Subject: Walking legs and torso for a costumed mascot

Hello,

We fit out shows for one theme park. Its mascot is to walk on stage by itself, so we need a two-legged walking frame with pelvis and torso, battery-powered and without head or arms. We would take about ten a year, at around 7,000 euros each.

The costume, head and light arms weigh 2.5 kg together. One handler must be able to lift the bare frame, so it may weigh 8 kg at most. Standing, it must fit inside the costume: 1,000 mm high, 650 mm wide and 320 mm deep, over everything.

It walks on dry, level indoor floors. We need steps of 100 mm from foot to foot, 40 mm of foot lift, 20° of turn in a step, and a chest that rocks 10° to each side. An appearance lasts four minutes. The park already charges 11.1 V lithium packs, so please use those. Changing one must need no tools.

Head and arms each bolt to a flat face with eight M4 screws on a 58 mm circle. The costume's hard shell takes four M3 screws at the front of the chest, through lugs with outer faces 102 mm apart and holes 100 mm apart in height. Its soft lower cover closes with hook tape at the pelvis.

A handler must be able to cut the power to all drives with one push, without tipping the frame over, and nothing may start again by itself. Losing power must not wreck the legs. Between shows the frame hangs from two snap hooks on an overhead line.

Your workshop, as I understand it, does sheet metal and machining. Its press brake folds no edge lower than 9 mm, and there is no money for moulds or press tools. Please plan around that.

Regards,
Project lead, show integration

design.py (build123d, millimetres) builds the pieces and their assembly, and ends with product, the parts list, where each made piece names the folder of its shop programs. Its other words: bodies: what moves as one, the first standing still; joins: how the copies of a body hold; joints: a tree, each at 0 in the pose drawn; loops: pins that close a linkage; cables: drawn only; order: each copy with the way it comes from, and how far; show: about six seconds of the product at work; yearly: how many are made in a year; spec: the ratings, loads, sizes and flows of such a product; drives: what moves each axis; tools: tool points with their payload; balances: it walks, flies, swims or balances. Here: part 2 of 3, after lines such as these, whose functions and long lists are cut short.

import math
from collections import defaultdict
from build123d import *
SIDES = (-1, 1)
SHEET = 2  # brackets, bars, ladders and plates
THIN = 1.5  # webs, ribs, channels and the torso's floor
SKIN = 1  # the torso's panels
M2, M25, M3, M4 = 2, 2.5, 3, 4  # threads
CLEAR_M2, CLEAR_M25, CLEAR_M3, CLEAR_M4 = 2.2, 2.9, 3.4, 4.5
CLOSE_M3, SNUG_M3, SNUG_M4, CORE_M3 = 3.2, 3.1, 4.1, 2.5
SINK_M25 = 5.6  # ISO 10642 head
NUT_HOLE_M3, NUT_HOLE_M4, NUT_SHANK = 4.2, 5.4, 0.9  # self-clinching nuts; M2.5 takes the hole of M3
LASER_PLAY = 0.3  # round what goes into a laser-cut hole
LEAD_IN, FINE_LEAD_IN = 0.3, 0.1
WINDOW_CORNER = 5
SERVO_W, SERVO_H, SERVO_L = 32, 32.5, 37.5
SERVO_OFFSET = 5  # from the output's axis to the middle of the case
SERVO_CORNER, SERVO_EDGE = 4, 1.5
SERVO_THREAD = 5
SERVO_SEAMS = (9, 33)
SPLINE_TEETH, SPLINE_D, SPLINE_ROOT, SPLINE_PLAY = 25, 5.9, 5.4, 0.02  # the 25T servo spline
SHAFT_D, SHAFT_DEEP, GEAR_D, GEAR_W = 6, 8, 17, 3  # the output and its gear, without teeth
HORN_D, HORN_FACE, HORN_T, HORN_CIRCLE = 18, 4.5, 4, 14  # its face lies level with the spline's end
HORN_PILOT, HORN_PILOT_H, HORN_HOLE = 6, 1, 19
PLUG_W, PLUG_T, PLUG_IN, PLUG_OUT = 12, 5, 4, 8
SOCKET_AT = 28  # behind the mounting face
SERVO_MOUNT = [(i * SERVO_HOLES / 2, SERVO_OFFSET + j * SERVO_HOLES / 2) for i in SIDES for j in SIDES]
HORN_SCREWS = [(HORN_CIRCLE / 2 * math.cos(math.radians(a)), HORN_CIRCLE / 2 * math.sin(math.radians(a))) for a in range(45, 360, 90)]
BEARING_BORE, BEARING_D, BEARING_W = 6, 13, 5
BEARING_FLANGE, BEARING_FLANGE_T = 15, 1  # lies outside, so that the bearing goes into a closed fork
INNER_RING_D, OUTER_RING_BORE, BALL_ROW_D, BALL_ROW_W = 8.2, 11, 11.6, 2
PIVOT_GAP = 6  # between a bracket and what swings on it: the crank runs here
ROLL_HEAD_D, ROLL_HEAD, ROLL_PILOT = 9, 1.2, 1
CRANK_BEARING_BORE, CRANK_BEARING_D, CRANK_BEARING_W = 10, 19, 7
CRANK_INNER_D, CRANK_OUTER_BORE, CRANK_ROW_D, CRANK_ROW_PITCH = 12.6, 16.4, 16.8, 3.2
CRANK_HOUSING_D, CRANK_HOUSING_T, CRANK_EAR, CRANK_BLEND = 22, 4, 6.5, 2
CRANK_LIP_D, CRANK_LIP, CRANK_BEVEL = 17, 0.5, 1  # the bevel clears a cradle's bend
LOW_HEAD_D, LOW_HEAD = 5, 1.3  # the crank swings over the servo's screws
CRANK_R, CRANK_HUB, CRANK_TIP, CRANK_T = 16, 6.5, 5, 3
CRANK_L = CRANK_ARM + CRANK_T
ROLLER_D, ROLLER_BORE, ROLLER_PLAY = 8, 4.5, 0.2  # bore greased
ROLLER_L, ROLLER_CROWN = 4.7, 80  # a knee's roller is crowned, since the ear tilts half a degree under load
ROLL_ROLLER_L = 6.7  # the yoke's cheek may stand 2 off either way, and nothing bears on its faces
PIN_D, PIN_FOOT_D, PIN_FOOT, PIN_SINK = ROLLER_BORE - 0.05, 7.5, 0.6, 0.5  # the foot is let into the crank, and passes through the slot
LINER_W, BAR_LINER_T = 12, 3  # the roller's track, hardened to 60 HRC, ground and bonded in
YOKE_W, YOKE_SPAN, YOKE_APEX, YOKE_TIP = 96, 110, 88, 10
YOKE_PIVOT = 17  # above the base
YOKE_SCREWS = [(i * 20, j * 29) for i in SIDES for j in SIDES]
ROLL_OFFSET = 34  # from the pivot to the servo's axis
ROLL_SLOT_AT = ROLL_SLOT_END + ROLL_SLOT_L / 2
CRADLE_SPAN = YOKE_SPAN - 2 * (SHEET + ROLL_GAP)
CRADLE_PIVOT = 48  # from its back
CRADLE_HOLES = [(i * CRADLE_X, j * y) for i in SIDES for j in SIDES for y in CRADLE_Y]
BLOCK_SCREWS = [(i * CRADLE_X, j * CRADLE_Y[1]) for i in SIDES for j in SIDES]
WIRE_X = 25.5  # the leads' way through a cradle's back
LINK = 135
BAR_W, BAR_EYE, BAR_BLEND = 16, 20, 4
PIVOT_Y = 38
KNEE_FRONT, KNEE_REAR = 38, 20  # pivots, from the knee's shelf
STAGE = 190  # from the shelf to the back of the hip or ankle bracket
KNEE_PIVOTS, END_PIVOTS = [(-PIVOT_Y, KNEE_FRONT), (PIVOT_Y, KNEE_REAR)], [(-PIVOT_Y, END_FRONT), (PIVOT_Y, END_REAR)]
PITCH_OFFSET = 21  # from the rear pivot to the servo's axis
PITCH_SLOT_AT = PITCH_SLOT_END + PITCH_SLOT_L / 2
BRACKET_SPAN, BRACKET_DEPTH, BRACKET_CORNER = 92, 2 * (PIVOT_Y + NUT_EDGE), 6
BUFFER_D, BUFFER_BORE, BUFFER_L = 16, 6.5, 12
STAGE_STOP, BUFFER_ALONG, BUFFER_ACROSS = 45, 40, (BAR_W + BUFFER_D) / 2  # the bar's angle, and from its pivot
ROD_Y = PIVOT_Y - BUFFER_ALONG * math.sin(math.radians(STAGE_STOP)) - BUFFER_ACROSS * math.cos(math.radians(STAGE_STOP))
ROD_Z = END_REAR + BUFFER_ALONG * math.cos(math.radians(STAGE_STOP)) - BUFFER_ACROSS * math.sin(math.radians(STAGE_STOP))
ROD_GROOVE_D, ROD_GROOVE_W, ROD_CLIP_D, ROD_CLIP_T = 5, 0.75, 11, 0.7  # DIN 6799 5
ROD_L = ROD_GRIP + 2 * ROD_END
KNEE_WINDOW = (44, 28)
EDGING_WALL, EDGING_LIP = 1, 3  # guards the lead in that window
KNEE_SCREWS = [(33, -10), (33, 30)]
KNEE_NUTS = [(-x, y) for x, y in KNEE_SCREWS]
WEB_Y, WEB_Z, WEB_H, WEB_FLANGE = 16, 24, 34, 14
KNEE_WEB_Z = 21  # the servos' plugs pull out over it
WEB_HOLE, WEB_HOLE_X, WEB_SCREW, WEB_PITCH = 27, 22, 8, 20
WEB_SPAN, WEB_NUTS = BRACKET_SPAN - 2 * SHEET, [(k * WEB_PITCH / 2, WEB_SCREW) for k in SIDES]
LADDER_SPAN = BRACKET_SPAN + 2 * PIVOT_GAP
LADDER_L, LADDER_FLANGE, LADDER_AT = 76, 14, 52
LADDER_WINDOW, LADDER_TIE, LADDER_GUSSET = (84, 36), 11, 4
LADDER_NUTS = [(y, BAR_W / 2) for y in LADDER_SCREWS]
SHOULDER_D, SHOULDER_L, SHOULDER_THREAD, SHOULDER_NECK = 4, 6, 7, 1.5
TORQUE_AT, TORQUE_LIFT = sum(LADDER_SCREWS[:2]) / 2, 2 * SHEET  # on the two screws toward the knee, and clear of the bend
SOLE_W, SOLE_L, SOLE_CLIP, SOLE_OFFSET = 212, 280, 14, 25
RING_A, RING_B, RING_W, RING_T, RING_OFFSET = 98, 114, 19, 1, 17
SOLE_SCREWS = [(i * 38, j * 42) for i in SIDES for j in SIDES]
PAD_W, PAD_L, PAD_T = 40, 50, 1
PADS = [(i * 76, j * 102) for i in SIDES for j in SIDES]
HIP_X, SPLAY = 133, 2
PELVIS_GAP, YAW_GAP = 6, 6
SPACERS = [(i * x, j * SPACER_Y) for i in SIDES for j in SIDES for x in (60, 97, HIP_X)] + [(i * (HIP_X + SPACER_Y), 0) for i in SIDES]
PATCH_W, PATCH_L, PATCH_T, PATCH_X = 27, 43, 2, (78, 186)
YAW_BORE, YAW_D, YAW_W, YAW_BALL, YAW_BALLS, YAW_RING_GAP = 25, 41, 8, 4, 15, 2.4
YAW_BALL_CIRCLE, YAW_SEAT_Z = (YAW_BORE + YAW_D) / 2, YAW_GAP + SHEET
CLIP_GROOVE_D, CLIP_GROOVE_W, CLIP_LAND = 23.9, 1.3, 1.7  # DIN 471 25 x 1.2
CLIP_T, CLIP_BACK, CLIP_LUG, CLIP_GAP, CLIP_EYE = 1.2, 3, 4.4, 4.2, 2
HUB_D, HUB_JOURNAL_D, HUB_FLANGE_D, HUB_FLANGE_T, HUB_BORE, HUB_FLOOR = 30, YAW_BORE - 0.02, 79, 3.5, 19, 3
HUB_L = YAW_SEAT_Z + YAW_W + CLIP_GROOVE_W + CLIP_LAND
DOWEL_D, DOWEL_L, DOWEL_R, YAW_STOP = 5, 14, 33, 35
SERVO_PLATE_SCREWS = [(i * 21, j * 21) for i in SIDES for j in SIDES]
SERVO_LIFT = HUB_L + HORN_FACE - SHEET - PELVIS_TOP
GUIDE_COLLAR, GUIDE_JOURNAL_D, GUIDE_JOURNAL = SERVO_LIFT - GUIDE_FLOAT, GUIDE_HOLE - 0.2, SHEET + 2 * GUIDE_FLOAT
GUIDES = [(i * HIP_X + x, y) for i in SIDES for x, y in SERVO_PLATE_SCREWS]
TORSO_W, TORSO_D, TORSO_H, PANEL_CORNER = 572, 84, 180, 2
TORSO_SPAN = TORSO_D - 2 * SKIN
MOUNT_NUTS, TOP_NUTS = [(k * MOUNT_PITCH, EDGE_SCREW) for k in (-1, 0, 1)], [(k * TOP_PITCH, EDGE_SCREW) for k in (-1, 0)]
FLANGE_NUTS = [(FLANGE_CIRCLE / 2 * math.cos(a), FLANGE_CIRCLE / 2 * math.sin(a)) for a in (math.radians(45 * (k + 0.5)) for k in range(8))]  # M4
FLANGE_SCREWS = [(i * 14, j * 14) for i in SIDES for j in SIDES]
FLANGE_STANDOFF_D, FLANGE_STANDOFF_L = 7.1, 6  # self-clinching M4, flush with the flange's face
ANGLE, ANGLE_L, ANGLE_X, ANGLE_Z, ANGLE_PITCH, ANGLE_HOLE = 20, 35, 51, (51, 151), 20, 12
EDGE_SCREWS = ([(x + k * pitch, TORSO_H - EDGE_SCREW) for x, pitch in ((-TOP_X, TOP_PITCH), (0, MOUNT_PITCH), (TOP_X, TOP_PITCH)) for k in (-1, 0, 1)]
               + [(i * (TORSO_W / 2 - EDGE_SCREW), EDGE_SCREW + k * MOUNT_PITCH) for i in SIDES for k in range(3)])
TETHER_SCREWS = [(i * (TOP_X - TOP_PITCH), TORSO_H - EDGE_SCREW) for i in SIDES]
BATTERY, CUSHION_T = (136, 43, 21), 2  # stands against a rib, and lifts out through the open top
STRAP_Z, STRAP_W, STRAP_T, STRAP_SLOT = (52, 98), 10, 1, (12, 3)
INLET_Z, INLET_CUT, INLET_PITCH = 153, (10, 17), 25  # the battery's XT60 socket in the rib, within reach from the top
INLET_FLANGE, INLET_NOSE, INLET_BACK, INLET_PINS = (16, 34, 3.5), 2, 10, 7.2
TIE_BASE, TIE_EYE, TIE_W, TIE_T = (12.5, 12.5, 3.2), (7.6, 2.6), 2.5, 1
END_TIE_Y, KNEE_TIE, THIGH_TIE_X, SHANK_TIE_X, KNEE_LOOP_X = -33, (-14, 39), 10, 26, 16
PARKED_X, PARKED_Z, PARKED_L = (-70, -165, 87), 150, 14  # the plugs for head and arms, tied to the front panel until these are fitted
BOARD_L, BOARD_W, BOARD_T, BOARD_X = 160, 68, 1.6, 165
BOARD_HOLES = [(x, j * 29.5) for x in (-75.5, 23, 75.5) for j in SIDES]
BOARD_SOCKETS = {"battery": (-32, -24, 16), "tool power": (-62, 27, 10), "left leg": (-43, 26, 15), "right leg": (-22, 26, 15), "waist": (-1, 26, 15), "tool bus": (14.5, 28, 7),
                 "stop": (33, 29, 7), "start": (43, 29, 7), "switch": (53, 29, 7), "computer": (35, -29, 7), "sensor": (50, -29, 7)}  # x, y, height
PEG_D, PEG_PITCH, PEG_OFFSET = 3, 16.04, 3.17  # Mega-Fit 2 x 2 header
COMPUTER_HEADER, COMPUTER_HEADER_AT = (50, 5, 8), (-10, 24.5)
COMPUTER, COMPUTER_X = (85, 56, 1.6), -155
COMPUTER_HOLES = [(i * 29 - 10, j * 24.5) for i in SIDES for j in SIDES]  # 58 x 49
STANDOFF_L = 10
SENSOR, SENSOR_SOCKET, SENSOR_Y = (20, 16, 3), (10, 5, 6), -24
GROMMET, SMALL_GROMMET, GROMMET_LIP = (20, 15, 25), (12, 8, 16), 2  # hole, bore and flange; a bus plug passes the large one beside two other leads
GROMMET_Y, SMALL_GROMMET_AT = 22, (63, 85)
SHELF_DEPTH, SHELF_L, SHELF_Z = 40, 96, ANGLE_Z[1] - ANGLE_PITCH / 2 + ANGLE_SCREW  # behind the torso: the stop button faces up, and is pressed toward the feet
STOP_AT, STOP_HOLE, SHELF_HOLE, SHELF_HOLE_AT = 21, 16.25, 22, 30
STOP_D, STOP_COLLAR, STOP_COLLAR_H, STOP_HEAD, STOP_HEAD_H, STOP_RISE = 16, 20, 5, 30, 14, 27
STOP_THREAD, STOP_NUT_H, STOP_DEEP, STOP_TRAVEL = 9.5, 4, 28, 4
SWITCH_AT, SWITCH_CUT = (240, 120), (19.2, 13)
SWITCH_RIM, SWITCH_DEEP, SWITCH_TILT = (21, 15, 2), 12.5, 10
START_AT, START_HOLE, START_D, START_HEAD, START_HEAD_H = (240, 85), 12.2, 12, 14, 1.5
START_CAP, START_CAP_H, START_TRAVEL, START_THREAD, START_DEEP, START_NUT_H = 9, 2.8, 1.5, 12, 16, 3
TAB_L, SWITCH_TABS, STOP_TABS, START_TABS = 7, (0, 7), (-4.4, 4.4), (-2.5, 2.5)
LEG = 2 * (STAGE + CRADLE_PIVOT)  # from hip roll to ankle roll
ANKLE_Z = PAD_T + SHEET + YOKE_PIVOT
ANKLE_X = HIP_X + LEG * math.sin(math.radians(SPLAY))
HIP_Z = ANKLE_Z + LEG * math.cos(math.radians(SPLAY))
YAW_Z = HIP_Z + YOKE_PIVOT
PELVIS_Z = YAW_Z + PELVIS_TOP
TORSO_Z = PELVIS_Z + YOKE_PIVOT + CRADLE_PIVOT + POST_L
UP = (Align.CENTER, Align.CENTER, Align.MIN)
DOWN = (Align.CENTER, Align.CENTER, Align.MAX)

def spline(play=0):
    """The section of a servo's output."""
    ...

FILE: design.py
def make_power_board():
    with BuildPart() as board:
        with BuildSketch():
            Rectangle(BOARD_L, BOARD_W)
            with Locations(BOARD_HOLES):
                Circle(CLOSE_M3 / 2, mode=Mode.SUBTRACT)
            with Locations([(x, y - PEG_OFFSET) for x, y, _ in map(BOARD_SOCKETS.get, ("waist", "right leg", "left leg"))]), GridLocations(PEG_PITCH, 0, 2, 1):
                Circle(PEG_D / 2, mode=Mode.SUBTRACT)
        extrude(amount=BOARD_T)
    return board.part


# ---------------------------------------------------------------- bought parts

def make_servo_case():
    """The mounting face lies on z = 0, the case below it; the output's axis is z."""
    with BuildPart() as case:
        with BuildSketch() as section:
            with Locations((0, SERVO_OFFSET)):
                Rectangle(SERVO_W, SERVO_H)
            chamfer(section.vertices(), SERVO_CORNER)
        extrude(amount=-SERVO_L)
        chamfer(case.edges().group_by(Axis.Z)[0] + case.edges().group_by(Axis.Z)[-1], SERVO_EDGE)
        with BuildSketch(*[Plane.XY.offset(-z) for z in SERVO_SEAMS]):  # seams of the three-part case
            add(offset(section.sketch, 1, kind=Kind.INTERSECTION, mode=Mode.PRIVATE))
            add(offset(section.sketch, -0.3, mode=Mode.PRIVATE), mode=Mode.SUBTRACT)
        extrude(amount=-0.4, mode=Mode.SUBTRACT)
        Hole(SHAFT_D / 2 + 0.03, SHAFT_DEEP)
        with Locations((0, 0, -SHAFT_DEEP)):
            Cylinder(GEAR_D / 2 + 0.3, GEAR_W + 0.1, align=UP, mode=Mode.SUBTRACT)
        with Locations(SERVO_MOUNT):
            Hole(M3 / 2, SERVO_THREAD)
        with Locations([(x, y, -SERVO_L) for x, y in SERVO_MOUNT]):
            Hole(2, 1)  # sunk case screws
        with Locations([(i * SERVO_W / 2, SERVO_OFFSET, -SOCKET_AT) for i in SIDES]):
            Box(2 * PLUG_IN, PLUG_W, PLUG_T, mode=Mode.SUBTRACT)
    return case.part


def make_servo_output():
    with BuildPart() as output:
        Cylinder(SHAFT_D / 2, SHAFT_DEEP, align=DOWN)
        with Locations((0, 0, -SHAFT_DEEP)):
            Cylinder(GEAR_D / 2, GEAR_W, align=UP)
        extrude(spline(), amount=HORN_FACE)
    return output.part


def make_servo_horn():
    """The spline's end rests in it, so that the servo lifts off without a tool."""
    with BuildPart() as horn:
        Cylinder(HORN_D / 2, HORN_T, align=DOWN)
        Cylinder(HORN_PILOT / 2, HORN_PILOT_H, align=UP)
        extrude(spline(SPLINE_PLAY), amount=-HORN_T, mode=Mode.SUBTRACT)
        with Locations(HORN_SCREWS):
            Hole(M2 / 2)
    return horn.part


def make_bus_plug():
    with BuildPart() as plug:
        with Locations((0, 0, -PLUG_IN)):
            Box(PLUG_W, PLUG_T, PLUG_IN + PLUG_OUT, align=UP)
        with Locations((0, PLUG_T / 2, -PLUG_IN)):
            Box(2, 2, PLUG_IN + PLUG_OUT, align=UP, mode=Mode.SUBTRACT)  # key
    return plug.part


def make_bearing_outer_ring():
    """The flange's underside lies on z = 0."""
    with BuildPart() as ring:
        Cylinder(BEARING_FLANGE / 2, BEARING_FLANGE_T, align=UP)
        Cylinder(BEARING_D / 2, BEARING_W - BEARING_FLANGE_T, align=DOWN)
        chamfer(ring.edges().sort_by(Axis.Z)[0], 0.15)
        Hole(INNER_RING_D / 2 + 0.05)
        with Locations((0, 0, BEARING_FLANGE_T), (0, 0, BEARING_FLANGE_T - BEARING_W)):
            Hole(OUTER_RING_BORE / 2, 0.3)  # the shields lie back
        with Locations((0, 0, BEARING_FLANGE_T - BEARING_W / 2)):
            Cylinder(BALL_ROW_D / 2 + 0.03, BALL_ROW_W + 0.06, mode=Mode.SUBTRACT)
    return ring.part


def make_bearing_inner_ring():
    with BuildPart() as ring:
        with Locations((0, 0, BEARING_FLANGE_T - BEARING_W / 2)):
            Cylinder(INNER_RING_D / 2, BEARING_W)
            Cylinder(BALL_ROW_D / 2, BALL_ROW_W)  # the balls in their cage
        Hole(BEARING_BORE / 2)
    return ring.part


def make_crank_outer_ring():
    with BuildPart() as ring:
        Cylinder(CRANK_BEARING_D / 2, CRANK_BEARING_W, align=UP)
        chamfer(ring.edges().filter_by(GeomType.CIRCLE), LEAD_IN)
        Hole(CRANK_INNER_D / 2 + 0.05)
        with Locations((0, 0, 0), (0, 0, CRANK_BEARING_W)):
            Hole(CRANK_OUTER_BORE / 2, 0.3)  # the shields lie back
        with Locations([(0, 0, (CRANK_BEARING_W + k * CRANK_ROW_PITCH) / 2) for k in SIDES]):
            Cylinder(CRANK_ROW_D / 2 + 0.03, BALL_ROW_W + 0.06, mode=Mode.SUBTRACT)
    return ring.part


def make_crank_inner_ring():
    with BuildPart() as ring:
        Cylinder(CRANK_INNER_D / 2, CRANK_BEARING_W, align=UP)
        with Locations([(0, 0, (CRANK_BEARING_W + k * CRANK_ROW_PITCH) / 2) for k in SIDES]):
            Cylinder(CRANK_ROW_D / 2, BALL_ROW_W)  # the balls in their cages
        Hole(CRANK_BEARING_BORE / 2)
    return ring.part


def yaw_ring(bore, outside):
    with BuildPart() as ring:
        with BuildSketch(Plane.XZ) as section:
            with Locations(((bore + outside) / 4, YAW_W / 2)):
                Rectangle((outside - bore) / 2, YAW_W)
            chamfer(section.vertices(), LEAD_IN)
            with Locations((YAW_BALL_CIRCLE / 2, YAW_W / 2)):
                Circle(0.52 * YAW_BALL, mode=Mode.SUBTRACT)
        revolve(axis=Axis.Z)
    return ring.part


def make_yaw_outer_ring():
    return yaw_ring(YAW_BALL_CIRCLE + YAW_RING_GAP, YAW_D)


def make_yaw_inner_ring():
    return yaw_ring(YAW_BORE, YAW_BALL_CIRCLE - YAW_RING_GAP)


def make_yaw_balls():
    with BuildPart() as balls:
        with BuildSketch(Plane.XZ), Locations((YAW_BALL_CIRCLE / 2, YAW_W / 2 + 0.2 * YAW_BALL)):
            Rectangle(0.35 * YAW_BALL, 0.8 * YAW_BALL)  # the cage
        revolve(axis=Axis.Z)
        with Locations((0, 0, YAW_W / 2)), PolarLocations(YAW_BALL_CIRCLE / 2, YAW_BALLS):
            Sphere(YAW_BALL / 2)
    return balls.part


def make_circlip():
    inner, eye = CLIP_GROOVE_D / 2, CLIP_GAP / 2 + CLIP_EYE
    with BuildPart() as clip:
        with BuildSketch():
            with Locations((0, 0.2 * CLIP_BACK)):
                Circle(inner + 0.8 * CLIP_BACK)  # it thins toward the lugs
            with Locations((0, -inner)):
                Rectangle(CLIP_GAP + 4 * CLIP_EYE, 2 * CLIP_LUG)
                Rectangle(CLIP_GAP, 2 * CLIP_LUG, mode=Mode.SUBTRACT)
            Circle(inner + CLIP_LUG, mode=Mode.INTERSECT)
            Circle(inner, mode=Mode.SUBTRACT)
            with Locations([(i * eye, -math.sqrt((inner + CLIP_LUG - CLIP_EYE) ** 2 - eye ** 2)) for i in SIDES]):
                Circle(CLIP_EYE / 2, mode=Mode.SUBTRACT)
        extrude(amount=CLIP_T)
    return clip.part


def make_dowel():
    with BuildPart() as dowel:
        Cylinder(DOWEL_D / 2, DOWEL_L, align=UP)
        chamfer(dowel.edges().filter_by(GeomType.CIRCLE), 0.1 * DOWEL_D)
    return dowel.part


def make_buffer():
    with BuildPart() as buffer:
        Cylinder(BUFFER_D / 2, BUFFER_L, align=UP)
        Hole(BUFFER_BORE / 2)
    return buffer.part


def make_rod_clip():
    """Open toward +x."""
    with BuildPart() as clip:
        with BuildSketch():
            Circle(ROD_CLIP_D / 2)
            Circle(ROD_GROOVE_D / 2, mode=Mode.SUBTRACT)
            Rectangle(ROD_CLIP_D, 0.82 * ROD_GROOVE_D, align=(Align.MIN, Align.CENTER), mode=Mode.SUBTRACT)
        extrude(amount=ROD_CLIP_T)
    return clip.part


def make_shoulder_screw():
    """The shoulder's end lies on z = 0."""
    head, height, neck, relief = 7, 3, 2.2, 1
    with BuildPart() as screw:
        with Locations((0, 0, SHOULDER_L)):
            Cylinder(head / 2, height, align=UP)
            chamfer(screw.edges().sort_by(Axis.Z)[-1], LEAD_IN)
            Cylinder(0.47 * SHOULDER_D, relief, align=DOWN)
        Cylinder(SHOULDER_D / 2, SHOULDER_L - relief, align=UP)
        chamfer(screw.edges().sort_by(Axis.Z)[0], 0.03 * SHOULDER_D)
        Cylinder(neck / 2, SHOULDER_NECK, align=DOWN)
        with Locations((0, 0, -SHOULDER_NECK)):
            Cylinder(M3 / 2, SHOULDER_THREAD - SHOULDER_NECK, align=DOWN)
        chamfer(screw.edges().sort_by(Axis.Z)[0], LEAD_IN)
        with BuildSketch(Plane.XY.offset(SHOULDER_L + height)):
            RegularPolygon(1, 6, major_radius=False)
        extrude(amount=-height / 2, mode=Mode.SUBTRACT)
    return screw.part


def make_low_head_screw(d, length):
    with BuildPart() as screw:
        Cylinder(d / 2, length, align=DOWN)
        Cylinder(LOW_HEAD_D / 2, LOW_HEAD, align=UP)
        chamfer(screw.edges().group_by(Axis.Z)[0] + screw.edges().group_by(Axis.Z)[-1], LEAD_IN)
        with BuildSketch(Plane.XY.offset(LOW_HEAD)):
            RegularPolygon(1, 6, major_radius=False)
        extrude(amount=-LOW_HEAD, mode=Mode.SUBTRACT)
    return screw.part


def make_button_screw(d, length):
    head, height, key = {M25: (4.7, 1.4, 1.5), M3: (5.7, 1.65, 2), M4: (7.6, 2.2, 2.5)}[d]
    with BuildPart() as screw:
        with BuildSketch(Plane.XZ):
            with BuildLine():
                Polyline((0.27 * head, height), (0, height), (0, -length), (0.38 * d, -length), (d / 2, 0.12 * d - length), (d / 2, 0), (head / 2, 0), (head / 2, 0.15 * height))
                RadiusArc((head / 2, 0.15 * height), (0.27 * head, height), -0.6 * head)
            make_face()
        revolve(axis=Axis.Z)
        with BuildSketch(Plane.XY.offset(height)):
            RegularPolygon(key / 2, 6, major_radius=False)
        extrude(amount=-0.65 * height, mode=Mode.SUBTRACT)
    return screw.part


def make_countersunk_screw(d, length):
    head, key = SINK_M25, 1.5
    with BuildPart() as screw:
        Cylinder(d / 2, length, align=DOWN)
        Cone(d / 2, head / 2, (head - d) / 2, align=DOWN)
        with BuildSketch():
            RegularPolygon(key / 2, 6, major_radius=False)
        extrude(amount=-0.45 * d, mode=Mode.SUBTRACT)
    return screw.part


def make_cap_screw(d, length):
    with BuildPart() as screw:
        Cylinder(d / 2, length, align=DOWN)
        Cylinder(0.95 * d, d, align=UP)
        with BuildSketch(Plane.XY.offset(d)):
            RegularPolygon(0.375 * d, 6, major_radius=False)
        extrude(amount=-d / 2, mode=Mode.SUBTRACT)
    return screw.part


def make_clinch_nut(d):
    shank, body, height = (NUT_HOLE_M4, 7.9, 2) if d == M4 else (NUT_HOLE_M3, 6.3, 1.5)
    with BuildPart() as nut:
        Cylinder(body / 2, height, align=UP)
        Cylinder(shank / 2, NUT_SHANK, align=DOWN)
        Hole(d / 2)
    return nut.part


def make_clinch_standoff(barrel, length, bore):
    """Its head is pressed flush into the sheet, and isn't drawn"""
    with BuildPart() as standoff:
        Cylinder(barrel / 2, length, align=UP)
        Hole(bore / 2)
    return standoff.part


def make_standoff(d, flats):
    with BuildPart() as standoff:
        Cylinder(0.59 * flats, STANDOFF_L, align=UP)
        chamfer(standoff.edges().filter_by(GeomType.CIRCLE), 0.08 * flats)
        with BuildSketch():
            RegularPolygon(flats / 2, 6, major_radius=False, rotation=30)
            Circle(d / 2, mode=Mode.SUBTRACT)
        extrude(amount=STANDOFF_L, mode=Mode.INTERSECT)
    return standoff.part


def make_battery():
    with BuildPart() as battery:
        Box(*BATTERY, align=UP)
        fillet(battery.edges().filter_by(Axis.X), 3)
    return battery.part


def make_strap():
    """Drawn closed round the battery, its cushion and the rib."""
    height = THIN + CUSHION_T + BATTERY[2]
    with BuildPart() as strap:
        with BuildSketch(Plane.YZ), Locations((0, height / 2 - THIN)):
            RectangleRounded(BATTERY[1] + 2 * STRAP_T, height + 2 * STRAP_T, STRAP_T)
            Rectangle(BATTERY[1], height, mode=Mode.SUBTRACT)
        extrude(amount=STRAP_W / 2, both=True)
    return strap.part


def make_battery_socket():
    """Its flange lies on the rib, and its mouth points to -z."""
    height, width = (size - LASER_PLAY for size in INLET_CUT)
    with BuildPart() as inlet:
        with BuildSketch():
            SlotOverall(INLET_FLANGE[1], INLET_FLANGE[0], rotation=90)
            with GridLocations(0, INLET_PITCH, 1, 2):
                Circle(M3 / 2, mode=Mode.SUBTRACT)
        extrude(amount=INLET_FLANGE[2])
        with BuildSketch(Plane.XY.offset(-THIN - INLET_NOSE)):
            RectangleRounded(height, width, 1)
        extrude(amount=THIN + INLET_NOSE + INLET_BACK)
        with BuildSketch(Plane.XY.offset(-THIN - INLET_NOSE)):
            RectangleRounded(height - 2, width - 2, 1)
            with GridLocations(0, INLET_PINS, 1, 2):
                Circle(2, mode=Mode.SUBTRACT)  # pins
        extrude(amount=8, mode=Mode.SUBTRACT)
    return inlet.part


def make_parked_plug():
    with BuildPart() as plug:
        Box(PARKED_L, *TIE_EYE)
    return plug.part


def make_tie_base():
    """With its tie drawn closed round a lead that runs along x."""
    with BuildPart() as base:
        Box(*TIE_BASE, align=UP)
        with BuildSketch(Plane.YZ), Locations((0, TIE_BASE[2] + TIE_EYE[1] / 2)):
            RectangleRounded(TIE_EYE[0] + 2 * TIE_T, TIE_EYE[1] + 2 * TIE_T, TIE_T)
            Rectangle(*TIE_EYE, mode=Mode.SUBTRACT)
        extrude(amount=TIE_W / 2, both=True)
    return base.part


def make_computer():
    length, width, thickness = COMPUTER
    with BuildPart() as computer:
        with BuildSketch():
            RectangleRounded(length, width, 3)
            with Locations(COMPUTER_HOLES):
                Circle(CLEAR_M25 / 2, mode=Mode.SUBTRACT)
        extrude(amount=thickness)
        with Locations((length / 2 - 9, 0, thickness)), GridLocations(0, 18, 1, 3):
            Box(18, 14, 14, align=UP)  # network and USB sockets
        with Locations((-10, 0, thickness)):
            Box(15, 15, 6, align=UP)  # processor under its sink
        with Locations((*COMPUTER_HEADER_AT, thickness)):
            Box(*COMPUTER_HEADER, align=UP)  # supply and serial line
    return computer.part


def make_sensor():
    with BuildPart() as sensor:
        Box(*SENSOR, align=UP)
        with Locations((0, 0, SENSOR[2])):
            Box(*SENSOR_SOCKET, align=UP)
    return sensor.part


def make_grommet(hole, bore, flange, sheet):
    with BuildPart() as grommet:
        with Locations((0, 0, GROMMET_LIP / 2), (0, 0, -sheet - GROMMET_LIP / 2)):
            Cylinder(flange / 2, GROMMET_LIP)
        fillet(grommet.edges().filter_by(GeomType.CIRCLE), 0.4 * GROMMET_LIP)
        Cylinder(hole / 2, sheet, align=DOWN)
        Hole(bore / 2)
        fillet(grommet.edges().filter_by(GeomType.CIRCLE).filter_by(lambda e: abs(e.radius - bore / 2) < 0.01), 0.2 * GROMMET_LIP)
    return grommet.part


def make_knee_edging():
    """Drawn as it lies round the window of both knee brackets."""
    with BuildPart() as edging:
        with BuildSketch(Plane.XY.offset(SHEET), Plane.XY.offset(-SHEET - EDGING_WALL)):
            RectangleRounded(*(size + 2 * EDGING_LIP for size in KNEE_WINDOW), WINDOW_CORNER + EDGING_LIP)
        extrude(amount=EDGING_WALL)
        with BuildSketch():
            RectangleRounded(*KNEE_WINDOW, WINDOW_CORNER)
        extrude(amount=SHEET, both=True)
        with BuildSketch():
            RectangleRounded(*(size - 2 * EDGING_WALL for size in KNEE_WINDOW), WINDOW_CORNER - EDGING_WALL)
        extrude(amount=SHEET + EDGING_WALL, both=True, mode=Mode.SUBTRACT)
    return edging.part


def make_stop_body():
    with BuildPart() as body:
        Cylinder(STOP_COLLAR / 2, STOP_COLLAR_H, align=UP)
        Cylinder(STOP_D / 2, STOP_THREAD, align=DOWN)
        with Locations((0, 0, STOP_COLLAR_H)):
            Hole(0.41 * STOP_D + 0.15, STOP_TRAVEL + 1)
    return body.part


def make_stop_head():
    with BuildPart() as head:
        with Locations((0, 0, STOP_RISE)):
            Cylinder(STOP_HEAD / 2, STOP_HEAD_H, align=DOWN)
        fillet(head.edges().sort_by(Axis.Z)[-1], STOP_HEAD_H / 2)
        with Locations((0, 0, STOP_COLLAR_H - 1)):
            Cylinder(0.41 * STOP_D, STOP_HEAD_H, align=UP)
    return head.part


def make_stop_nut():
    with BuildPart() as nut:
        Cylinder(STOP_COLLAR / 2, STOP_NUT_H, align=DOWN)
        with PolarLocations(STOP_COLLAR / 2, 12):
            Hole(1)
        Hole(STOP_D / 2)
    return nut.part


def make_stop_contacts():
    with BuildPart() as contacts:
        with Locations((0, 0, -STOP_THREAD)):
            Box(STOP_COLLAR, STOP_COLLAR, STOP_DEEP - STOP_THREAD, align=DOWN)
        with Locations([(x, 0, -STOP_DEEP) for x in STOP_TABS]):
            Box(2.8, 0.5, TAB_L, align=DOWN)
    return contacts.part


def make_start_body():
    with BuildPart() as body:
        Cylinder(START_HEAD / 2, START_HEAD_H, align=UP)
        chamfer(body.edges().sort_by(Axis.Z)[-1], START_HEAD_H / 2)
        Cylinder(START_D / 2, START_THREAD, align=DOWN)
        Cylinder(START_D / 2 - 1, START_DEEP, align=DOWN)
        with Locations([(x, 0, -START_DEEP) for x in START_TABS]):
            Box(0.5, 2.2, TAB_L, align=DOWN)
        with Locations((0, 0, START_HEAD_H)):
            Hole(START_CAP / 2 + 0.1, START_CAP_H + START_TRAVEL)
    return body.part


def make_start_cap():
    with BuildPart() as cap:
        with Locations((0, 0, START_HEAD_H)):
            Cylinder(START_CAP / 2, START_CAP_H, align=DOWN)
        chamfer(cap.edges().sort_by(Axis.Z)[-1], LEAD_IN)
    return cap.part


def make_start_nut():
    with BuildPart() as nut:
        with BuildSketch(Plane.XY.offset(-SHEET)):
            RegularPolygon(START_HEAD / 2, 6, major_radius=False)
            Circle(START_D / 2, mode=Mode.SUBTRACT)
        extrude(amount=-START_NUT_H)
    return nut.part


def make_switch_housing():
    length, width = SWITCH_CUT
    with BuildPart() as housing:
        Box(*SWITCH_RIM, align=UP)
        Box(length - 0.3, width - 0.3, SWITCH_DEEP, align=DOWN)
        with BuildSketch(Plane.XZ):  # snap wedges
            Polygon((length / 2 - 0.2, 0.7 - SKIN), (length / 2 - 0.2, -8), (length / 2 + 0.55, -1.4 - SKIN), align=None)
            mirror(about=Plane.YZ)
        extrude(amount=0.22 * width, both=True)
        with Locations((0, 0, -4.6)):
            Box(length - 2.3, width - 1.7, length, align=UP, mode=Mode.SUBTRACT)
        with Locations(Location((0, 0, 1), (90, 0, 0))):
            Cylinder(0.65, width - 0.8, mode=Mode.SUBTRACT)
        with Locations([(x, 0, -SWITCH_DEEP) for x in SWITCH_TABS]):
            Box(0.8, 4.8, TAB_L, align=DOWN)
    return housing.part


def make_switch_rocker():
    reach = SWITCH_CUT[0] / 2 - 1.3
    with BuildPart() as rocker:
        with BuildSketch(Plane.XZ), Locations(Location((0, 1), SWITCH_TILT)):
            Circle(reach)
            Polygon((0, 1.3), (-reach, 2.8), (-reach, -2), (reach, -2), (reach, 2.8), align=None, mode=Mode.INTERSECT)
        extrude(amount=SWITCH_CUT[1] / 2 - 1, both=True)
        with Locations(Location((0, 0, 1), (90, 0, 0))):
            Cylinder(0.6, SWITCH_CUT[1] - 0.9)
    return rocker.part


# ---------------------------------------------------------------- layout

PLACES, BODIES, YOKES, CRADLES = defaultdict(list), defaultdict(list, pelvis=[]), {}, {}
JOINS, JOINTS, LOOPS, DRIVES, CABLES = [], [], [], [], []
X, Y, Z = Vector(1, 0, 0), Vector(0, 1, 0), Vector(0, 0, 1)
FLIP = Rot(0, 180, 0)

# Each servo is limited to 2 A, at which it gives 3.2 N m. At 11.1 V it runs free at 305 degrees a second, and at 220 under its rated torque.
# A slotted crank gears down least at the straight leg. Its drive is stated there, the speed without load
# On one foot, with payload, hip roll needs 11 N m and ankle roll 3; a leg stage needs 5 at 25 degrees and 8 at 45.
# The roll moment also twists a bent stage. Its torque tie takes up to 8 N m of that, and leaves a servo 2.1 N m at most, a bar 60 MPa and a pivot 250 N.
# Hip yaw needs 0.15 N m for its bearing under the standing leg's moment, and 2 to turn the body. The hip yoke's base bears 88 MPa, and 145 at the drive's peak.
# The tie's 8 N m are 400 N on a shoulder screw, which is rated 720, and 100 MPa on its hole in the bar.
# A knee's roller takes 200 N in the walk, 340 in a crouch and 537 at the servo's limit. It presses its liner with 1440, 1720 and 2000 MPa;
#   the hardened steel lasts for good under 1500, and dents at 4000. A roll roller takes 135 N on one foot and 290 at the limit: 790 and 1160 MPa.
# A crank bearing's front row takes 1.5 times the roller's force: 290 N in the walk and 500 in a crouch, against a static rating of 700 a row.
# When the legs fold from the bent stance, each of the eight buffers takes 0.35 J with 460 N, and stops its bar at 48.4 degrees, short of the slot's end.
#   The rod then bears 175 MPa, and a pivot 330 N.
SERVO_RATED, SERVO_PEAK, CRANK_EFFICIENCY = 2, 3.2, 0.97
ROLL_GAIN, PITCH_GAIN = (CRANK_EFFICIENCY * (offset + CRANK_R) / CRANK_R for offset in (ROLL_OFFSET, PITCH_OFFSET))
STAGE_RANGE, ROLL_RANGE, WAIST_RANGE, YAW_RANGE = [-20, STAGE_STOP], [-20, 20], [-15, 15], [-30, 30]  # the controller's limits


def point(frame, *at):
    return [round(v, 3) for v in (frame * Pos(*at)).position]


def way(frame, direction=Z):
    return [round(v, 5) for v in (frame * Pos(direction)).position - frame.position]


def facing(frame, at, normal, across=None):
    """A place in a frame, whose z points along the normal."""
    return frame * Location(Plane(origin=at, z_dir=normal, x_dir=across or (Y if abs(normal.X) > 0.5 else X)))


def put(piece, body, *places):
    first = len(PLACES[piece])
    PLACES[piece] += places
    names = [f"{piece}-{first + k + 1}" for k in range(len(places))]
    BODIES[body] += names
    return names


def fit(steps, piece, body, places, travel=30, side=1):
    """Copies that go in along their own z, all in one step."""
    names = put(piece, body, *places)
    steps.append({"put": names, "from": way(places[0], Z * side), "travel": travel})
    return names


def move_in(steps, names, frame, *moves):
    """Copies that go in by several moves, given outward in the frame."""
    steps.append({"put": names, "path": [way(frame, move) for move in moves]})

def bring(steps, name, built, frame, *moves):
    """A group that is built aside and then goes in."""
    steps.append({"group": name, "steps": built})
    move_in(steps, ["@" + name], frame, *moves)


def start(piece, body, place):
    return [{"put": put(piece, body, place)}]


def with_nuts(piece, body, place, *rows):
    """A piece with its clinch nuts pressed in. A row is a thread and its seats, in the piece's coordinates."""
    steps = start(piece, body, place)
    for d, seats in rows:
        JOINS.extend([nut, steps[0]["put"][0], "press"] for nut in fit(steps, f"Clinch nut M{d}", body, [place * seat for seat in seats], 10))
    return steps


def flange_nuts(d, across, span, sheet, holes):
    """Inside both flanges of a U; holes are (along the bend, height)."""
    return [(d, [facing(Location(), across * i * (span / 2 - sheet) + (X + Y - across) * u + Z * z, across * -i) for u, z in holes]) for i in SIDES]


def base_nuts(d, holes):
    return d, [Pos(x, y, SHEET) for x, y in holes]


def hinge(name, on, moves, place, limits=None):
    JOINTS.append({"name": name, "type": "hinge", "on": on, "moves": moves, "at": point(place, 0, 0, 0), "axis": way(place), **({"range": limits} if limits else {})})


def drive(joint, servo, servos, gain, speed):
    DRIVES.append({"joint": joint, "by": servo, "rated": round(servos * SERVO_RATED * gain, 1), "peak": round(servos * SERVO_PEAK * gain, 1), "speed": speed})


def socket(servo, side):
    return facing(servo, (side * SERVO_W / 2, SERVO_OFFSET, -SOCKET_AT), X * side)


def add_servo(steps, body, turning, servo, turn, moves, sockets=SIDES):
    """A servo with its plugs, from the inside of a sheet."""
    names = put("Servo case", body, servo) + put("Servo output", turning, servo * Rot(0, 0, turn))
    built = [{"put": names}]
    for side in sockets:
        JOINS.append([*fit(built, "Bus plug", body, [socket(servo, side)], 15), names[0], "press"])  # its sprung contacts hold it, and it pulls out by hand
    bring(steps, f"servo {len(PLACES['Servo case'])}", built, servo, *moves)
    return names


def add_crank(steps, holder, body, turning, servo, turn, moves, sockets=SIDES):
    """A crank in its bearing goes into the holder from outside; its housing and then its servo go on from inside.
    It points away from the case's long side, and then by turn. Gives the servo and the place of the pin."""
    seat = servo * Pos(0, 0, CRANK_LIP)
    crank = seat * Rot(0, 0, turn - 90)
    rings = put("Crank outer ring", body, seat) + put("Crank inner ring", turning, seat)
    built = [{"put": rings}]
    JOINS.extend([[*fit(built, "Crank", turning, [crank]), rings[1], "glue"], [rings[0], holder, "glue"]])
    bring(steps, f"{turning} bearing", built, servo, Z * 30)
    JOINS.append([rings[0], *fit(steps, "Crank housing", body, [servo], 10, -1), "glue"])
    names = add_servo(steps, body, turning, servo, turn - 90, (Z * -(HORN_FACE + LEAD_IN), *moves), sockets)
    fit(steps, "Housing screw", body, [servo * Pos(x, y, CRANK_HOUSING_T + SHEET) for x, y in SERVO_MOUNT])
    hinge(turning, body, turning, servo)
    return names, crank * Pos(CRANK_R, 0, CRANK_L)


def add_pin(steps, turning, slotted, pin, along, pieces=("Crank pin", "Crank roller", "Pin screw"), roller=ROLLER_L):
    """Pin and roller go in through the slot."""
    journal = pin * Pos(0, 0, PIN_FOOT - PIN_SINK)
    built = start(pieces[0], turning, journal * Pos(0, 0, -PIN_FOOT))
    fit(built, pieces[1], turning, [journal * Pos(0, 0, roller + ROLLER_PLAY / 2) * FLIP], 10, -1)
    bring(steps, f"{turning} pin", built, pin, Z * 30)
    fit(steps, pieces[2], turning, [journal * Pos(0, 0, roller + ROLLER_PLAY)])
    LOOPS.append({"between": [slotted, turning], "type": "slot", "at": point(journal, 0, 0, roller / 2), "axis": way(pin), "along": along})


def add_bearing(steps, holder, outer, inner, seat):
    """A bearing with its sleeve bonded in. It goes into the holder from outside, and is bonded where the sleeve stops it, which takes up the brake's scatter."""
    place = seat * Pos(0, 0, SHEET)
    rings = put("Bearing outer ring", outer, place) + put("Bearing inner ring", inner, place)
    built = [{"put": rings}]
    JOINS.extend([[*fit(built, "Pivot sleeve", inner, [seat * Pos(0, 0, -PIVOT_GAP)], 15, -1), rings[1], "glue"], [rings[0], holder, "glue"]])
    bring(steps, f"pivot {len(PLACES['Pivot sleeve'])}", built, seat, Z * 20)


def add_pivot_screw(steps, inner, seat):
    fit(steps, "Pivot screw", inner, [seat * Pos(0, 0, SHEET + BEARING_FLANGE_T)])


def add_liner(steps, piece, body, place):
    JOINS.append([*fit(steps, piece, body, [place], 10), steps[0]["put"][0], "glue"])


def add_tie(steps, body, host, place):
    JOINS.append([*fit(steps, "Tie base", body, [place], 10), host, "glue"])


def on_cheeks(pivot, z=0, faces=SIDES):
    """Inside the cheeks of a yoke. A roll unit's frame lies on its pivot, with z toward the cheeks' tips."""
    return [facing(pivot, (0, j * (YOKE_SPAN / 2 - SHEET), z), Y * j, Z) for j in faces]


def yoke_steps(body, pivot, nuts, driven=(-1,)):
    """A yoke, with a liner in each cheek that a roller drives."""
    steps = with_nuts("Roll yoke", body, pivot * Pos(0, 0, -YOKE_PIVOT), nuts)
    YOKES[body] = steps[0]["put"][0]
    for place in on_cheeks(pivot, ROLL_SLOT_AT, driven):
        add_liner(steps, "Yoke liner", body, place)
    return steps


def cradle_steps(piece, body, back, toward):
    """A cradle with its two spacers, and a grommet in the hole that lies toward that side of the robot."""
    steps = with_nuts(piece, body, back, *flange_nuts(M4, Y, CRADLE_SPAN, SHEET, [(0, CRADLE_PIVOT)]))
    for j in SIDES:
        JOINS.append([*fit(steps, "Roll spacer", body, [facing(back, (0, j * CRADLE_SPAN / 2, CRADLE_PIVOT), Y * j)], 10), steps[0]["put"][0], "glue"])
    fit(steps, "Grommet", body, [back * Pos(math.copysign(WIRE_X, toward * way(back, X)[0]), 0, SHEET)])
    CRADLES[body] = steps[0]["put"][0]
    return steps


def roll_servo(pivot, face):
    return facing(pivot, (0, face * (CRADLE_SPAN / 2 - SHEET - CRANK_HOUSING_T), ROLL_OFFSET), Y * face, X * face)


def fill_cradle(steps, joint, body, pivot, roll, faces, sockets=SIDES, moves=(Y * 10, X * 70)):
    """The servos and cranks of a cradle that stands rolled against its yoke. Gives the servos and the pins."""
    turn = roll + math.degrees(math.asin(ROLL_OFFSET / CRANK_R * math.sin(math.radians(roll))))
    servos, pins = {}, {}
    for face in faces:
        turning = f"{joint} {'front' if face < 0 else 'rear'} crank"
        servos[face], pins[turning] = add_crank(steps, CRADLES[body], body, turning, roll_servo(pivot, face), -face * turn, moves, sockets)
    return servos, pins


def close_roll(steps, outer, inner, pivot, pins):
    """The cradle has gone in with room on both sides. Each bearing is bonded into the yoke where the spacer stops it; sleeves and pins go in dry, and come out again."""
    for seat in on_cheeks(pivot):
        place, head = seat * Pos(0, 0, SHEET), seat * Pos(0, 0, SHEET + BEARING_FLANGE_T + ROLL_HEAD)
        rings = put("Bearing outer ring", outer, place) + put("Bearing inner ring", inner, place)
        move_in(steps, rings, seat, Z * 20)
        JOINS.append([rings[0], YOKES[outer], "glue"])
        fit(steps, "Roll sleeve", inner, [head * FLIP], 20, -1)
        fit(steps, "Roll pivot screw", inner, [head])
    for turning, pin in pins.items():
        add_pin(steps, turning, outer, pin, way(pivot), ("Roll pin", "Roll roller", "Roll pin screw"), ROLL_ROLLER_L)


def add_web(steps, body, bracket, side, z):
    """A cross web, in front of (-1) or behind (1) the bracket's middle."""
    web = with_nuts("Cross web", body, facing(bracket, (0, side * WEB_Y, z), Y * -side), *flange_nuts(M3, X, WEB_SPAN, THIN, WEB_NUTS))
    bring(steps, web[0]["put"][0].lower(), web, bracket, Z * 70)
    for i in SIDES:
        fit(steps, "Web screw", body, [facing(bracket, (i * BRACKET_SPAN / 2, side * (WEB_Y - WEB_SCREW), z + k * WEB_PITCH / 2), X * i) for k in SIDES])


def add_buffers(steps, body, bracket):
    fit(steps, "Stop rod", body, [facing(bracket, (0, ROD_Y, ROD_Z), X)], ROD_L)
    for i in SIDES:
        wall = facing(bracket, (i * BRACKET_SPAN / 2, ROD_Y, ROD_Z), X * i, -Z)
        fit(steps, "Buffer", body, [wall], 20)
        move_in(steps, put("Rod clip", body, wall * Pos(0, 0, BUFFER_L)), wall, X * -15)


def end_block(piece, body, half, wire_side, tie):
    """The hip or ankle bracket that ends this half of a leg, back to back with its cradle."""
    back = half * Pos(0, 0, STAGE)
    steps = with_nuts(piece, body, back * FLIP, base_nuts(M3, BLOCK_SCREWS), *flange_nuts(M4, X, BRACKET_SPAN, SHEET, END_PIVOTS))
    bring(steps, f"{body} cradle", cradle_steps("Roll cradle", body, back, wire_side), back, Z * 40)
    fit(steps, "Block screw", body, [back * Pos(x, y, SHEET) for x, y in BLOCK_SCREWS], 70)
    add_web(steps, body, back * FLIP, -1, WEB_Z)
    add_buffers(steps, body, back * FLIP)
    add_tie(steps, body, steps[0]["put"][0], tie)
    return steps


def pitch_servo(half, i):
    return facing(half, (i * (BRACKET_SPAN / 2 - SHEET - CRANK_HOUSING_T), PIVOT_Y, KNEE_REAR + PITCH_OFFSET), X * i, Y * i)


def fill_knee(steps, stage, knee, bracket, half, tie):
    servos, pins = {}, {}
    add_web(steps, knee, half, 1, KNEE_WEB_Z)
    for i in SIDES:
        turning = f"{stage} crank {'a' if i < 0 else 'b'}"
        servos[i], pins[turning] = add_crank(steps, bracket, knee, turning, pitch_servo(half, i), 180, (Y * 70,))
    add_tie(steps, knee, bracket, tie)
    return servos, pins


def add_stage(steps, stage, knee, end, half, block, pins, ties):
    """Four bars from the knee to the end block, joined in pairs by the ladders. It is built from one side, so that nothing goes into a closed fork. Gives each link's two pivots."""
    pivots = {j: (f"{stage} {place} link", *(half * Pos(0, j * PIVOT_Y, z) for z in (near, near + LINK))) for j, place, near in ((-1, "front", KNEE_FRONT), (1, "rear", KNEE_REAR))}
    ladders = {j: facing(half, (0, j * (PIVOT_Y + BAR_W / 2), z), Y * -j) for j, z in ((-1, KNEE_FRONT + LADDER_AT), (1, KNEE_REAR + LINK - LADDER_AT))}
    for i in SIDES:
        seats = {j: [facing(pivot, (i * LADDER_SPAN / 2, 0, 0), X * i, Z * -j) for pivot in ends] for j, (_, *ends) in pivots.items()}
        for j, (at_knee, at_end) in seats.items():
            link = pivots[j][0]
            bar = start("Link bar", link, at_knee) if j < 0 else start("Drive bar", link, at_end)
            if j > 0:
                add_liner(bar, "Bar liner", link, at_knee * Pos(-PITCH_SLOT_AT, 0, (SHEET - BAR_LINER_T) / 2))
            add_bearing(bar, bar[0]["put"][0], link, knee, at_knee)
            add_bearing(bar, bar[0]["put"][0], link, end, at_end)
            bring(steps, bar[0]["put"][0].lower(), bar, half, X * i * 30)
            add_pivot_screw(steps, knee, at_knee)
        if i < 0:
            bring(steps, end, block, half, X * 120)
        for j, ladder in ladders.items():
            link = pivots[j][0]
            add_pivot_screw(steps, end, seats[j][1])
            if i < 0:
                built = with_nuts("Ladder", link, ladder, *flange_nuts(M3, X, LADDER_SPAN, SHEET, LADDER_NUTS if j < 0 else LADDER_NUTS[2:]))
                if j > 0:
                    JOINS.append([*fit(built, "Torque tie", link, [ladder * Pos(0, TORQUE_AT, TORQUE_LIFT)]), built[0]["put"][0], "glue"])
                else:
                    for tie in ties:
                        add_tie(built, link, built[0]["put"][0], tie)
                bring(steps, built[0]["put"][0].lower(), built, half, Y * j * 40)
            screws = [facing(ladder, (i * (LADDER_SPAN / 2 + SHEET), y, z), X * i) for y, z in LADDER_NUTS]
            fit(steps, "Ladder screw", link, screws if j < 0 else screws[2:])
            if j > 0:
                fit(steps, "Tie screw", link, [head * Pos(0, 0, -SHOULDER_L) for head in screws[:2]])
    for turning, pin in pins.items():
        add_pin(steps, turning, pivots[1][0], pin, way(half))
    return pivots


def foot_steps(foot, side):
    sole = Pos(side * ANKLE_X, 0, PAD_T) * Rot(0, 0, 90 - 90 * side)
    steps = start("Sole", foot, sole)
    plate = steps[0]["put"][0]
    for name in fit(steps, "Foot ring", foot, [sole * Pos(RING_OFFSET, 0, SHEET)]) + fit(steps, "Grip pad", foot, [sole * Pos(SOLE_OFFSET + x, y, -PAD_T) for x, y in PADS], side=-1):
        JOINS.append([name, plate, "glue"])
    bring(steps, foot + " yoke", yoke_steps(foot, Pos(side * ANKLE_X, 0, ANKLE_Z), base_nuts(M25, SOLE_SCREWS)), sole, Z * 30)
    fit(steps, "Sole screw", foot, [sole * Pos(x, y, 0) * FLIP for x, y in SOLE_SCREWS])
    return steps


def leg_frame(side):
    """On the knee's shelf, with z up the leg."""
    return Pos(side * HIP_X, 0, HIP_Z) * Rot(0, -side * SPLAY, 0) * Pos(0, 0, -LEG / 2)


def stage_ties(stage, side):
    """Where a stage's lead is tied: on the end bracket, on both rungs of the front ladder, and on the knee's wall. Each points the lead's way, down the leg."""
    up, toward, across = (1, -side, (-side * THIGH_TIE_X, KNEE_LOOP_X)) if stage == "thigh" else (-1, 1, (SHANK_TIE_X, SHANK_TIE_X))
    leg, rung = leg_frame(side), (LADDER_WINDOW[1] + LADDER_TIE) / 2
    rungs = [facing(leg, (x, SHEET - PIVOT_Y - BAR_W / 2, up * (KNEE_FRONT + LADDER_AT + k * rung)), Y, -Z) for x, k in zip(across, (1, -1))]
    return [facing(leg, (0, END_TIE_Y, up * (STAGE - SHEET)), Z * -up, X * up * toward), *rungs, facing(leg, (SHEET - BRACKET_SPAN / 2, KNEE_TIE[0], up * KNEE_TIE[1]), X, Y * up)]


def hip_tie(side):
    """On the front roll servo, close to the axes of yaw and roll."""
    servo = roll_servo(leg_frame(side) * Pos(0, 0, LEG / 2) * FLIP, -1)
    return facing(servo, (0, SERVO_OFFSET + SERVO_H / 2, -sum(SERVO_SEAMS) / 2), Y, X * side)


def add_leg(order, name, side):
    hip, knee, ankle, foot, yoke = (f"{name} {part}" for part in ("hip", "knee", "ankle", "foot", "hip yoke"))
    upper = leg_frame(side)
    lower, roll = upper * FLIP, -side * SPLAY
    hip_pivot, ankle_pivot = Pos(side * HIP_X, 0, HIP_Z) * FLIP, Pos(side * ANKLE_X, 0, ANKLE_Z)

    steps, underside = (with_nuts("Knee bracket", knee, half, base_nuts(M3, KNEE_NUTS), *flange_nuts(M4, X, BRACKET_SPAN, SHEET, KNEE_PIVOTS)) for half in (upper, lower))
    bring(steps, f"{knee} underside", underside, lower, Z * 30)
    for half in (upper, lower):
        fit(steps, "Block screw", knee, [half * Pos(x, y, SHEET) for x, y in KNEE_SCREWS], 70)
    fit(steps, "Knee edging", knee, [upper])
    thigh_ties, shank_ties = stage_ties("thigh", side), stage_ties("shank", side)
    thigh_servos, thigh_pins = fill_knee(steps, f"{name} thigh", knee, steps[0]["put"][0], upper, thigh_ties[3])
    shank_servos, shank_pins = fill_knee(steps, f"{name} shank", knee, underside[0]["put"][0], lower, shank_ties[3])

    hip_block, ankle_block = end_block("Hip bracket", hip, upper, side, thigh_ties[0]), end_block("Ankle bracket", ankle, lower, -1, shank_ties[0])
    hip_servos, hip_pins = fill_cradle(hip_block, f"{name} hip roll", hip, hip_pivot * Rot(0, roll, 0), roll, SIDES)
    add_tie(hip_block, hip, hip_servos[-1][0], hip_tie(side))
    ankle_servos, ankle_pins = fill_cradle(ankle_block, f"{name} ankle roll", ankle, ankle_pivot * Rot(0, roll, 0), roll, (-1,), (-1,))
    thigh = add_stage(steps, f"{name} thigh", knee, hip, upper, hip_block, thigh_pins, thigh_ties[1:3])
    shank = add_stage(steps, f"{name} shank", knee, ankle, lower, ankle_block, shank_pins, shank_ties[1:3])
    bring(steps, foot, foot_steps(foot, side), ankle_pivot, Z * -90)
    close_roll(steps, foot, ankle, ankle_pivot, ankle_pins)
    bring(order, f"{name} leg", steps, upper, Z * -90)
    close_roll(order, yoke, hip, hip_pivot, hip_pins)

    about_x, about_y = Rot(0, 90, 0), Rot(-90, 0, 0)
    hinge(f"{name} hip roll", yoke, hip, hip_pivot * about_y, ROLL_RANGE)
    for j, place in ((1, "rear"), (-1, "front")):
        hinge(f"{name} hip {place} pivot", hip, thigh[j][0], thigh[j][2] * about_x)
    hinge(f"{name} thigh", thigh[1][0], knee, thigh[1][1] * about_x, STAGE_RANGE)
    hinge(f"{name} shank", knee, shank[1][0], shank[1][1] * FLIP * about_x, STAGE_RANGE)
    hinge(f"{name} knee front pivot", knee, shank[-1][0], shank[-1][1] * FLIP * about_x)
    hinge(f"{name} ankle rear pivot", shank[1][0], ankle, shank[1][2] * FLIP * about_x)
    hinge(f"{name} ankle roll", ankle, foot, ankle_pivot * about_y, ROLL_RANGE)
    LOOPS.append({"between": [thigh[-1][0], knee], "at": point(thigh[-1][1], 0, 0, 0), "axis": way(upper, X)})
    LOOPS.append({"between": [shank[-1][0], ankle], "at": point(shank[-1][2], 0, 0, 0), "axis": way(upper, X)})
    drive(f"{name} hip roll", hip_servos[-1], 2, ROLL_GAIN, 90)
    drive(f"{name} thigh", thigh_servos[-1], 2, PITCH_GAIN, 130)
    drive(f"{name} shank", shank_servos[-1], 2, PITCH_GAIN, 130)
    drive(f"{name} ankle roll", ankle_servos[-1], 1, ROLL_GAIN, 90)


LEGS = {"right": -1, "left": 1}
WAIST = Pos(0, 0, PELVIS_Z + YOKE_PIVOT)
TORSO = Pos(0, 0, TORSO_Z)


def lead_ties(side):
    """Where a leg's lead is tied to the pelvis: below the waist, and above the hip."""
    top = Pos(0, 0, PELVIS_Z)
    return facing(top, (side * 30, 16, SHEET), Z, X * side), facing(top, (side * 99, 11, 0), Z, Y)


def yaw_servo(side):
    return facing(Pos(side * HIP_X, 0, PELVIS_Z), (0, 0, SERVO_LIFT + SHEET), -Z, Y * side)


def add_yaw_bearing(steps, name, side, plate):
    seat = Pos(side * HIP_X, 0, YAW_Z + YAW_SEAT_Z)
    built = start("Yaw housing", "pelvis", seat)
    housing, rings = built[0]["put"][0], put("Yaw outer ring", "pelvis", seat) + put("Yaw inner ring", f"{name} hip yoke", seat)
    move_in(built, rings + put("Yaw balls", "pelvis", seat), seat, Z * -20)
    JOINS.extend([[rings[0], housing, "glue"], [housing, plate, "glue"]])
    bring(steps, f"{name} yaw bearing", built, seat, Z * -20)
    return housing, rings[1]


def add_hip_yoke(steps, name, side, ring):
    """The yoke and its hub go up into the bearing, with the dowel on the inner side."""
    yoke, axis = f"{name} hip yoke", Pos(side * HIP_X, 0, YAW_Z) * Rot(0, 0, 90 + 90 * side)
    hub = start("Yaw hub", yoke, axis)
    JOINS.extend([[*fit(hub, "Yaw dowel", yoke, [axis * Pos(DOWEL_R, 0, -SHEET - HUB_FLANGE_T)]), hub[0]["put"][0], "press"], [ring, hub[0]["put"][0], "glue"]])
    built = yoke_steps(yoke, Pos(side * HIP_X, 0, HIP_Z) * FLIP, (M3, [Pos(x, y, 0) * FLIP for x, y in YOKE_SCREWS]), SIDES)
    bring(built, f"{name} hub", hub, axis, Z * -110)
    fit(built, "Plate screw", yoke, [axis * Pos(x, y, -SHEET - HUB_FLANGE_T) * FLIP for x, y in YOKE_SCREWS], 90)
    bring(steps, yoke, built, axis, Z * -30)
    fit(steps, "Yaw circlip", yoke, [axis * Pos(0, 0, YAW_SEAT_Z + YAW_W)])
    hinge(f"{name} hip yaw", "pelvis", yoke, axis, YAW_RANGE)


def add_yaw_drive(steps, name, side):
    yoke, servo = f"{name} hip yoke", yaw_servo(side)
    unit = start("Servo plate", "pelvis", servo)
    drive(f"{name} hip yaw", add_servo(unit, "pelvis", yoke, servo, 0, (Z * -30,)), 1, 1, 120)
    fit(unit, "Servo screw", "pelvis", [servo * Pos(x, y, SHEET) for x, y in SERVO_MOUNT])
    fit(steps, "Servo horn", yoke, [servo * Pos(0, 0, HORN_FACE)], side=-1)
    fit(steps, "Horn screw", yoke, [Pos(side * HIP_X + x, y, YAW_Z + HUB_L - HUB_FLOOR) * FLIP for x, y in HORN_SCREWS], 40)
    guides = [Pos(side * HIP_X + x, y, PELVIS_Z) for x, y in SERVO_PLATE_SCREWS]
    fit(steps, "Guide sleeve", "pelvis", guides)
    bring(steps, f"{name} yaw drive", unit, servo, Z * -30)
    fit(steps, "Guide screw", "pelvis", [guide * Pos(0, 0, GUIDE_COLLAR + GUIDE_JOURNAL) for guide in guides], 50)


def pelvis_steps():
    top, under = Pos(0, 0, PELVIS_Z - SHEET), Pos(0, 0, YAW_Z + YAW_GAP)
    steps = with_nuts("Pelvis plate", "pelvis", top, base_nuts(M3, SPACERS), (M3, [Pos(x, y, 0) * FLIP for x, y in GUIDES]))
    plate = steps[0]["put"][0]
    housings, rings = {}, {}
    for name, side in LEGS.items():
        housings[name], rings[name] = add_yaw_bearing(steps, name, side, plate)
    lower = start("Pelvis underplate", "pelvis", under)
    JOINS.extend([housing, lower[0]["put"][0], "glue"] for housing in housings.values())
    JOINS.extend([standoff, lower[0]["put"][0], "press"] for standoff in fit(lower, "Pelvis spacer", "pelvis", [under * Pos(x, y, 0) for x, y in SPACERS + YOKE_SCREWS], 15, -1))
    bring(steps, "pelvis underside", lower, under, Z * -30)
    fit(steps, "Pelvis screw", "pelvis", [under * Pos(x, y, 0) * FLIP for x, y in SPACERS])
    bring(steps, "waist yoke", yoke_steps("pelvis", WAIST, base_nuts(M3, YOKE_SCREWS)), top, Z * 30)
    fit(steps, "Waist screw", "pelvis", [under * Pos(x, y, 0) * FLIP for x, y in YOKE_SCREWS])
    for patch in fit(steps, "Patch", "pelvis", [top * Pos(i * x, 0, SHEET) for i in SIDES for x in PATCH_X]):
        JOINS.append([patch, plate, "glue"])
    for name, side in LEGS.items():
        JOINS.extend([tie, host, "glue"] for tie, host in zip(fit(steps, "Tie base", "pelvis", lead_ties(side)), (YOKES["pelvis"], plate)))
        add_hip_yoke(steps, name, side, rings[name])
        add_yaw_drive(steps, name, side)
    return steps


def add_waist(order):
    back = WAIST * Pos(0, 0, CRADLE_PIVOT)
    steps = cradle_steps("Waist cradle", "torso", back * FLIP, -1)
    fit(steps, "Waist post", "torso", [back * Pos(x, y, 0) for x, y in CRADLE_HOLES])
    fit(steps, "Plate screw", "torso", [back * Pos(x, y, -SHEET) * FLIP for x, y in CRADLE_HOLES], 70)
    servos, pins = fill_cradle(steps, "waist roll", "torso", WAIST, 0, (-1,), (-1,), (Y * 70,))
    bring(order, "waist", steps, WAIST, Z * 90)
    close_roll(order, "pelvis", "torso", WAIST, pins)
    hinge("waist roll", "pelvis", "torso", WAIST * Rot(-90, 0, 0), WAIST_RANGE)
    drive("waist roll", servos[-1], 1, ROLL_GAIN, 60)


FLOOR_TOP = TORSO * Pos(0, 0, THIN)
BOARD = FLOOR_TOP * Pos(BOARD_X, 0, STANDOFF_L)
COMPUTER_PLACE = FLOOR_TOP * Pos(COMPUTER_X, 0, STANDOFF_L)
SWITCH, START, STOP_GROMMET = (facing(TORSO, (x, TORSO_D / 2, z), Y) for x, z in (SWITCH_AT, START_AT, SMALL_GROMMET_AT))
STOP = TORSO * Pos(0, TORSO_D / 2 + STOP_AT, SHELF_Z)
PARKED = [facing(TORSO, (x, -TORSO_SPAN / 2, PARKED_Z), Y, Z) for x in PARKED_X]
BATTERY_X, BATTERY_TOP = -ANGLE_X - CUSHION_T - BATTERY[2] / 2, THIN + CUSHION_T + BATTERY[0]


def on_rib(z):
    return facing(TORSO, (-ANGLE_X, 0, z), -X, Z)


def add_electrics(steps, floor):
    JOINS.append([*fit(steps, "Inertial sensor", "torso", [FLOOR_TOP * Pos(0, SENSOR_Y, 0)]), floor, "glue"])
    for piece, place, pattern, thickness, standoff, screw in (("Power board", BOARD, BOARD_HOLES, BOARD_T, "Board standoff", "Servo screw"),
                                                              ("Computer", COMPUTER_PLACE, COMPUTER_HOLES, COMPUTER[2], "Computer standoff", "Computer screw")):
        fit(steps, standoff, "torso", [place * Pos(x, y, -STANDOFF_L) for x, y in pattern])
        fit(steps, screw, "torso", [place * Pos(x, y, -STANDOFF_L - THIN) * FLIP for x, y in pattern])
        fit(steps, piece, "torso", [place])
        fit(steps, screw, "torso", [place * Pos(x, y, thickness) for x, y in pattern])


def add_cushions(steps, floor, rib):
    JOINS.append([*fit(steps, "Battery cushion", "torso", [FLOOR_TOP * Pos(BATTERY_X, 0, 0)]), floor, "glue"])
    JOINS.extend([cushion, rib, "glue"] for cushion in fit(steps, "Battery cushion", "torso", [on_rib(z) for z in STRAP_Z], 20))


def add_battery(steps, rib):
    """Its straps are threaded while the back is open, and stay in the rib when it is changed."""
    battery = put("Battery", "torso", on_rib(BATTERY_TOP - BATTERY[0] / 2) * Pos(0, 0, CUSHION_T))
    move_in(steps, battery, TORSO, X * -10, Z * TORSO_H)
    straps = put("Battery strap", "torso", *map(on_rib, STRAP_Z))
    steps.append({"put": straps, "in_place": "tied"})
    JOINS.extend([strap, held, "tie"] for strap in straps for held in (*battery, rib))  # closed by hook and loop


def add_mount(steps, name, channel, wired=False):
    """A channel with its round flange for an arm or the head."""
    built = with_nuts("Mount channel", "torso", channel, *flange_nuts(M3, Y, TORSO_SPAN, THIN, MOUNT_NUTS))
    place = channel * FLIP * Pos(0, 0, FLANGE_STANDOFF_L - SHEET)
    flange = with_nuts("Mount flange", "torso", place, (M4, [Pos(x, y, 0) * FLIP for x, y in FLANGE_NUTS]))
    JOINS.extend([standoff, flange[0]["put"][0], "press"] for standoff in fit(flange, "Short spacer", "torso", [place * Pos(x, y, SHEET) * FLIP for x, y in FLANGE_SCREWS], 15, -1))
    if wired:
        fit(built, "Thin grommet", "torso", [channel * Pos(0, 0, THIN)], 15)  # in the channel, so that the flange's face stays flat
    bring(built, f"{name} flange", flange, place, Z * 30)
    fit(built, "Short panel screw", "torso", [channel * Pos(x, y, THIN) for x, y in FLANGE_SCREWS])
    bring(steps, name, built, channel, Z * -40)


def on_panel(face, pattern, proud=0):
    return [facing(TORSO, (x, face * (TORSO_D / 2 + proud), z), Y * face) for x, z in pattern]


def add_edge_screws(order, face):
    fit(order, "Edge screw", "torso", on_panel(face, [place for place in EDGE_SCREWS if place not in TETHER_SCREWS]))
    fit(order, "Tether screw", "torso", on_panel(face, TETHER_SCREWS))
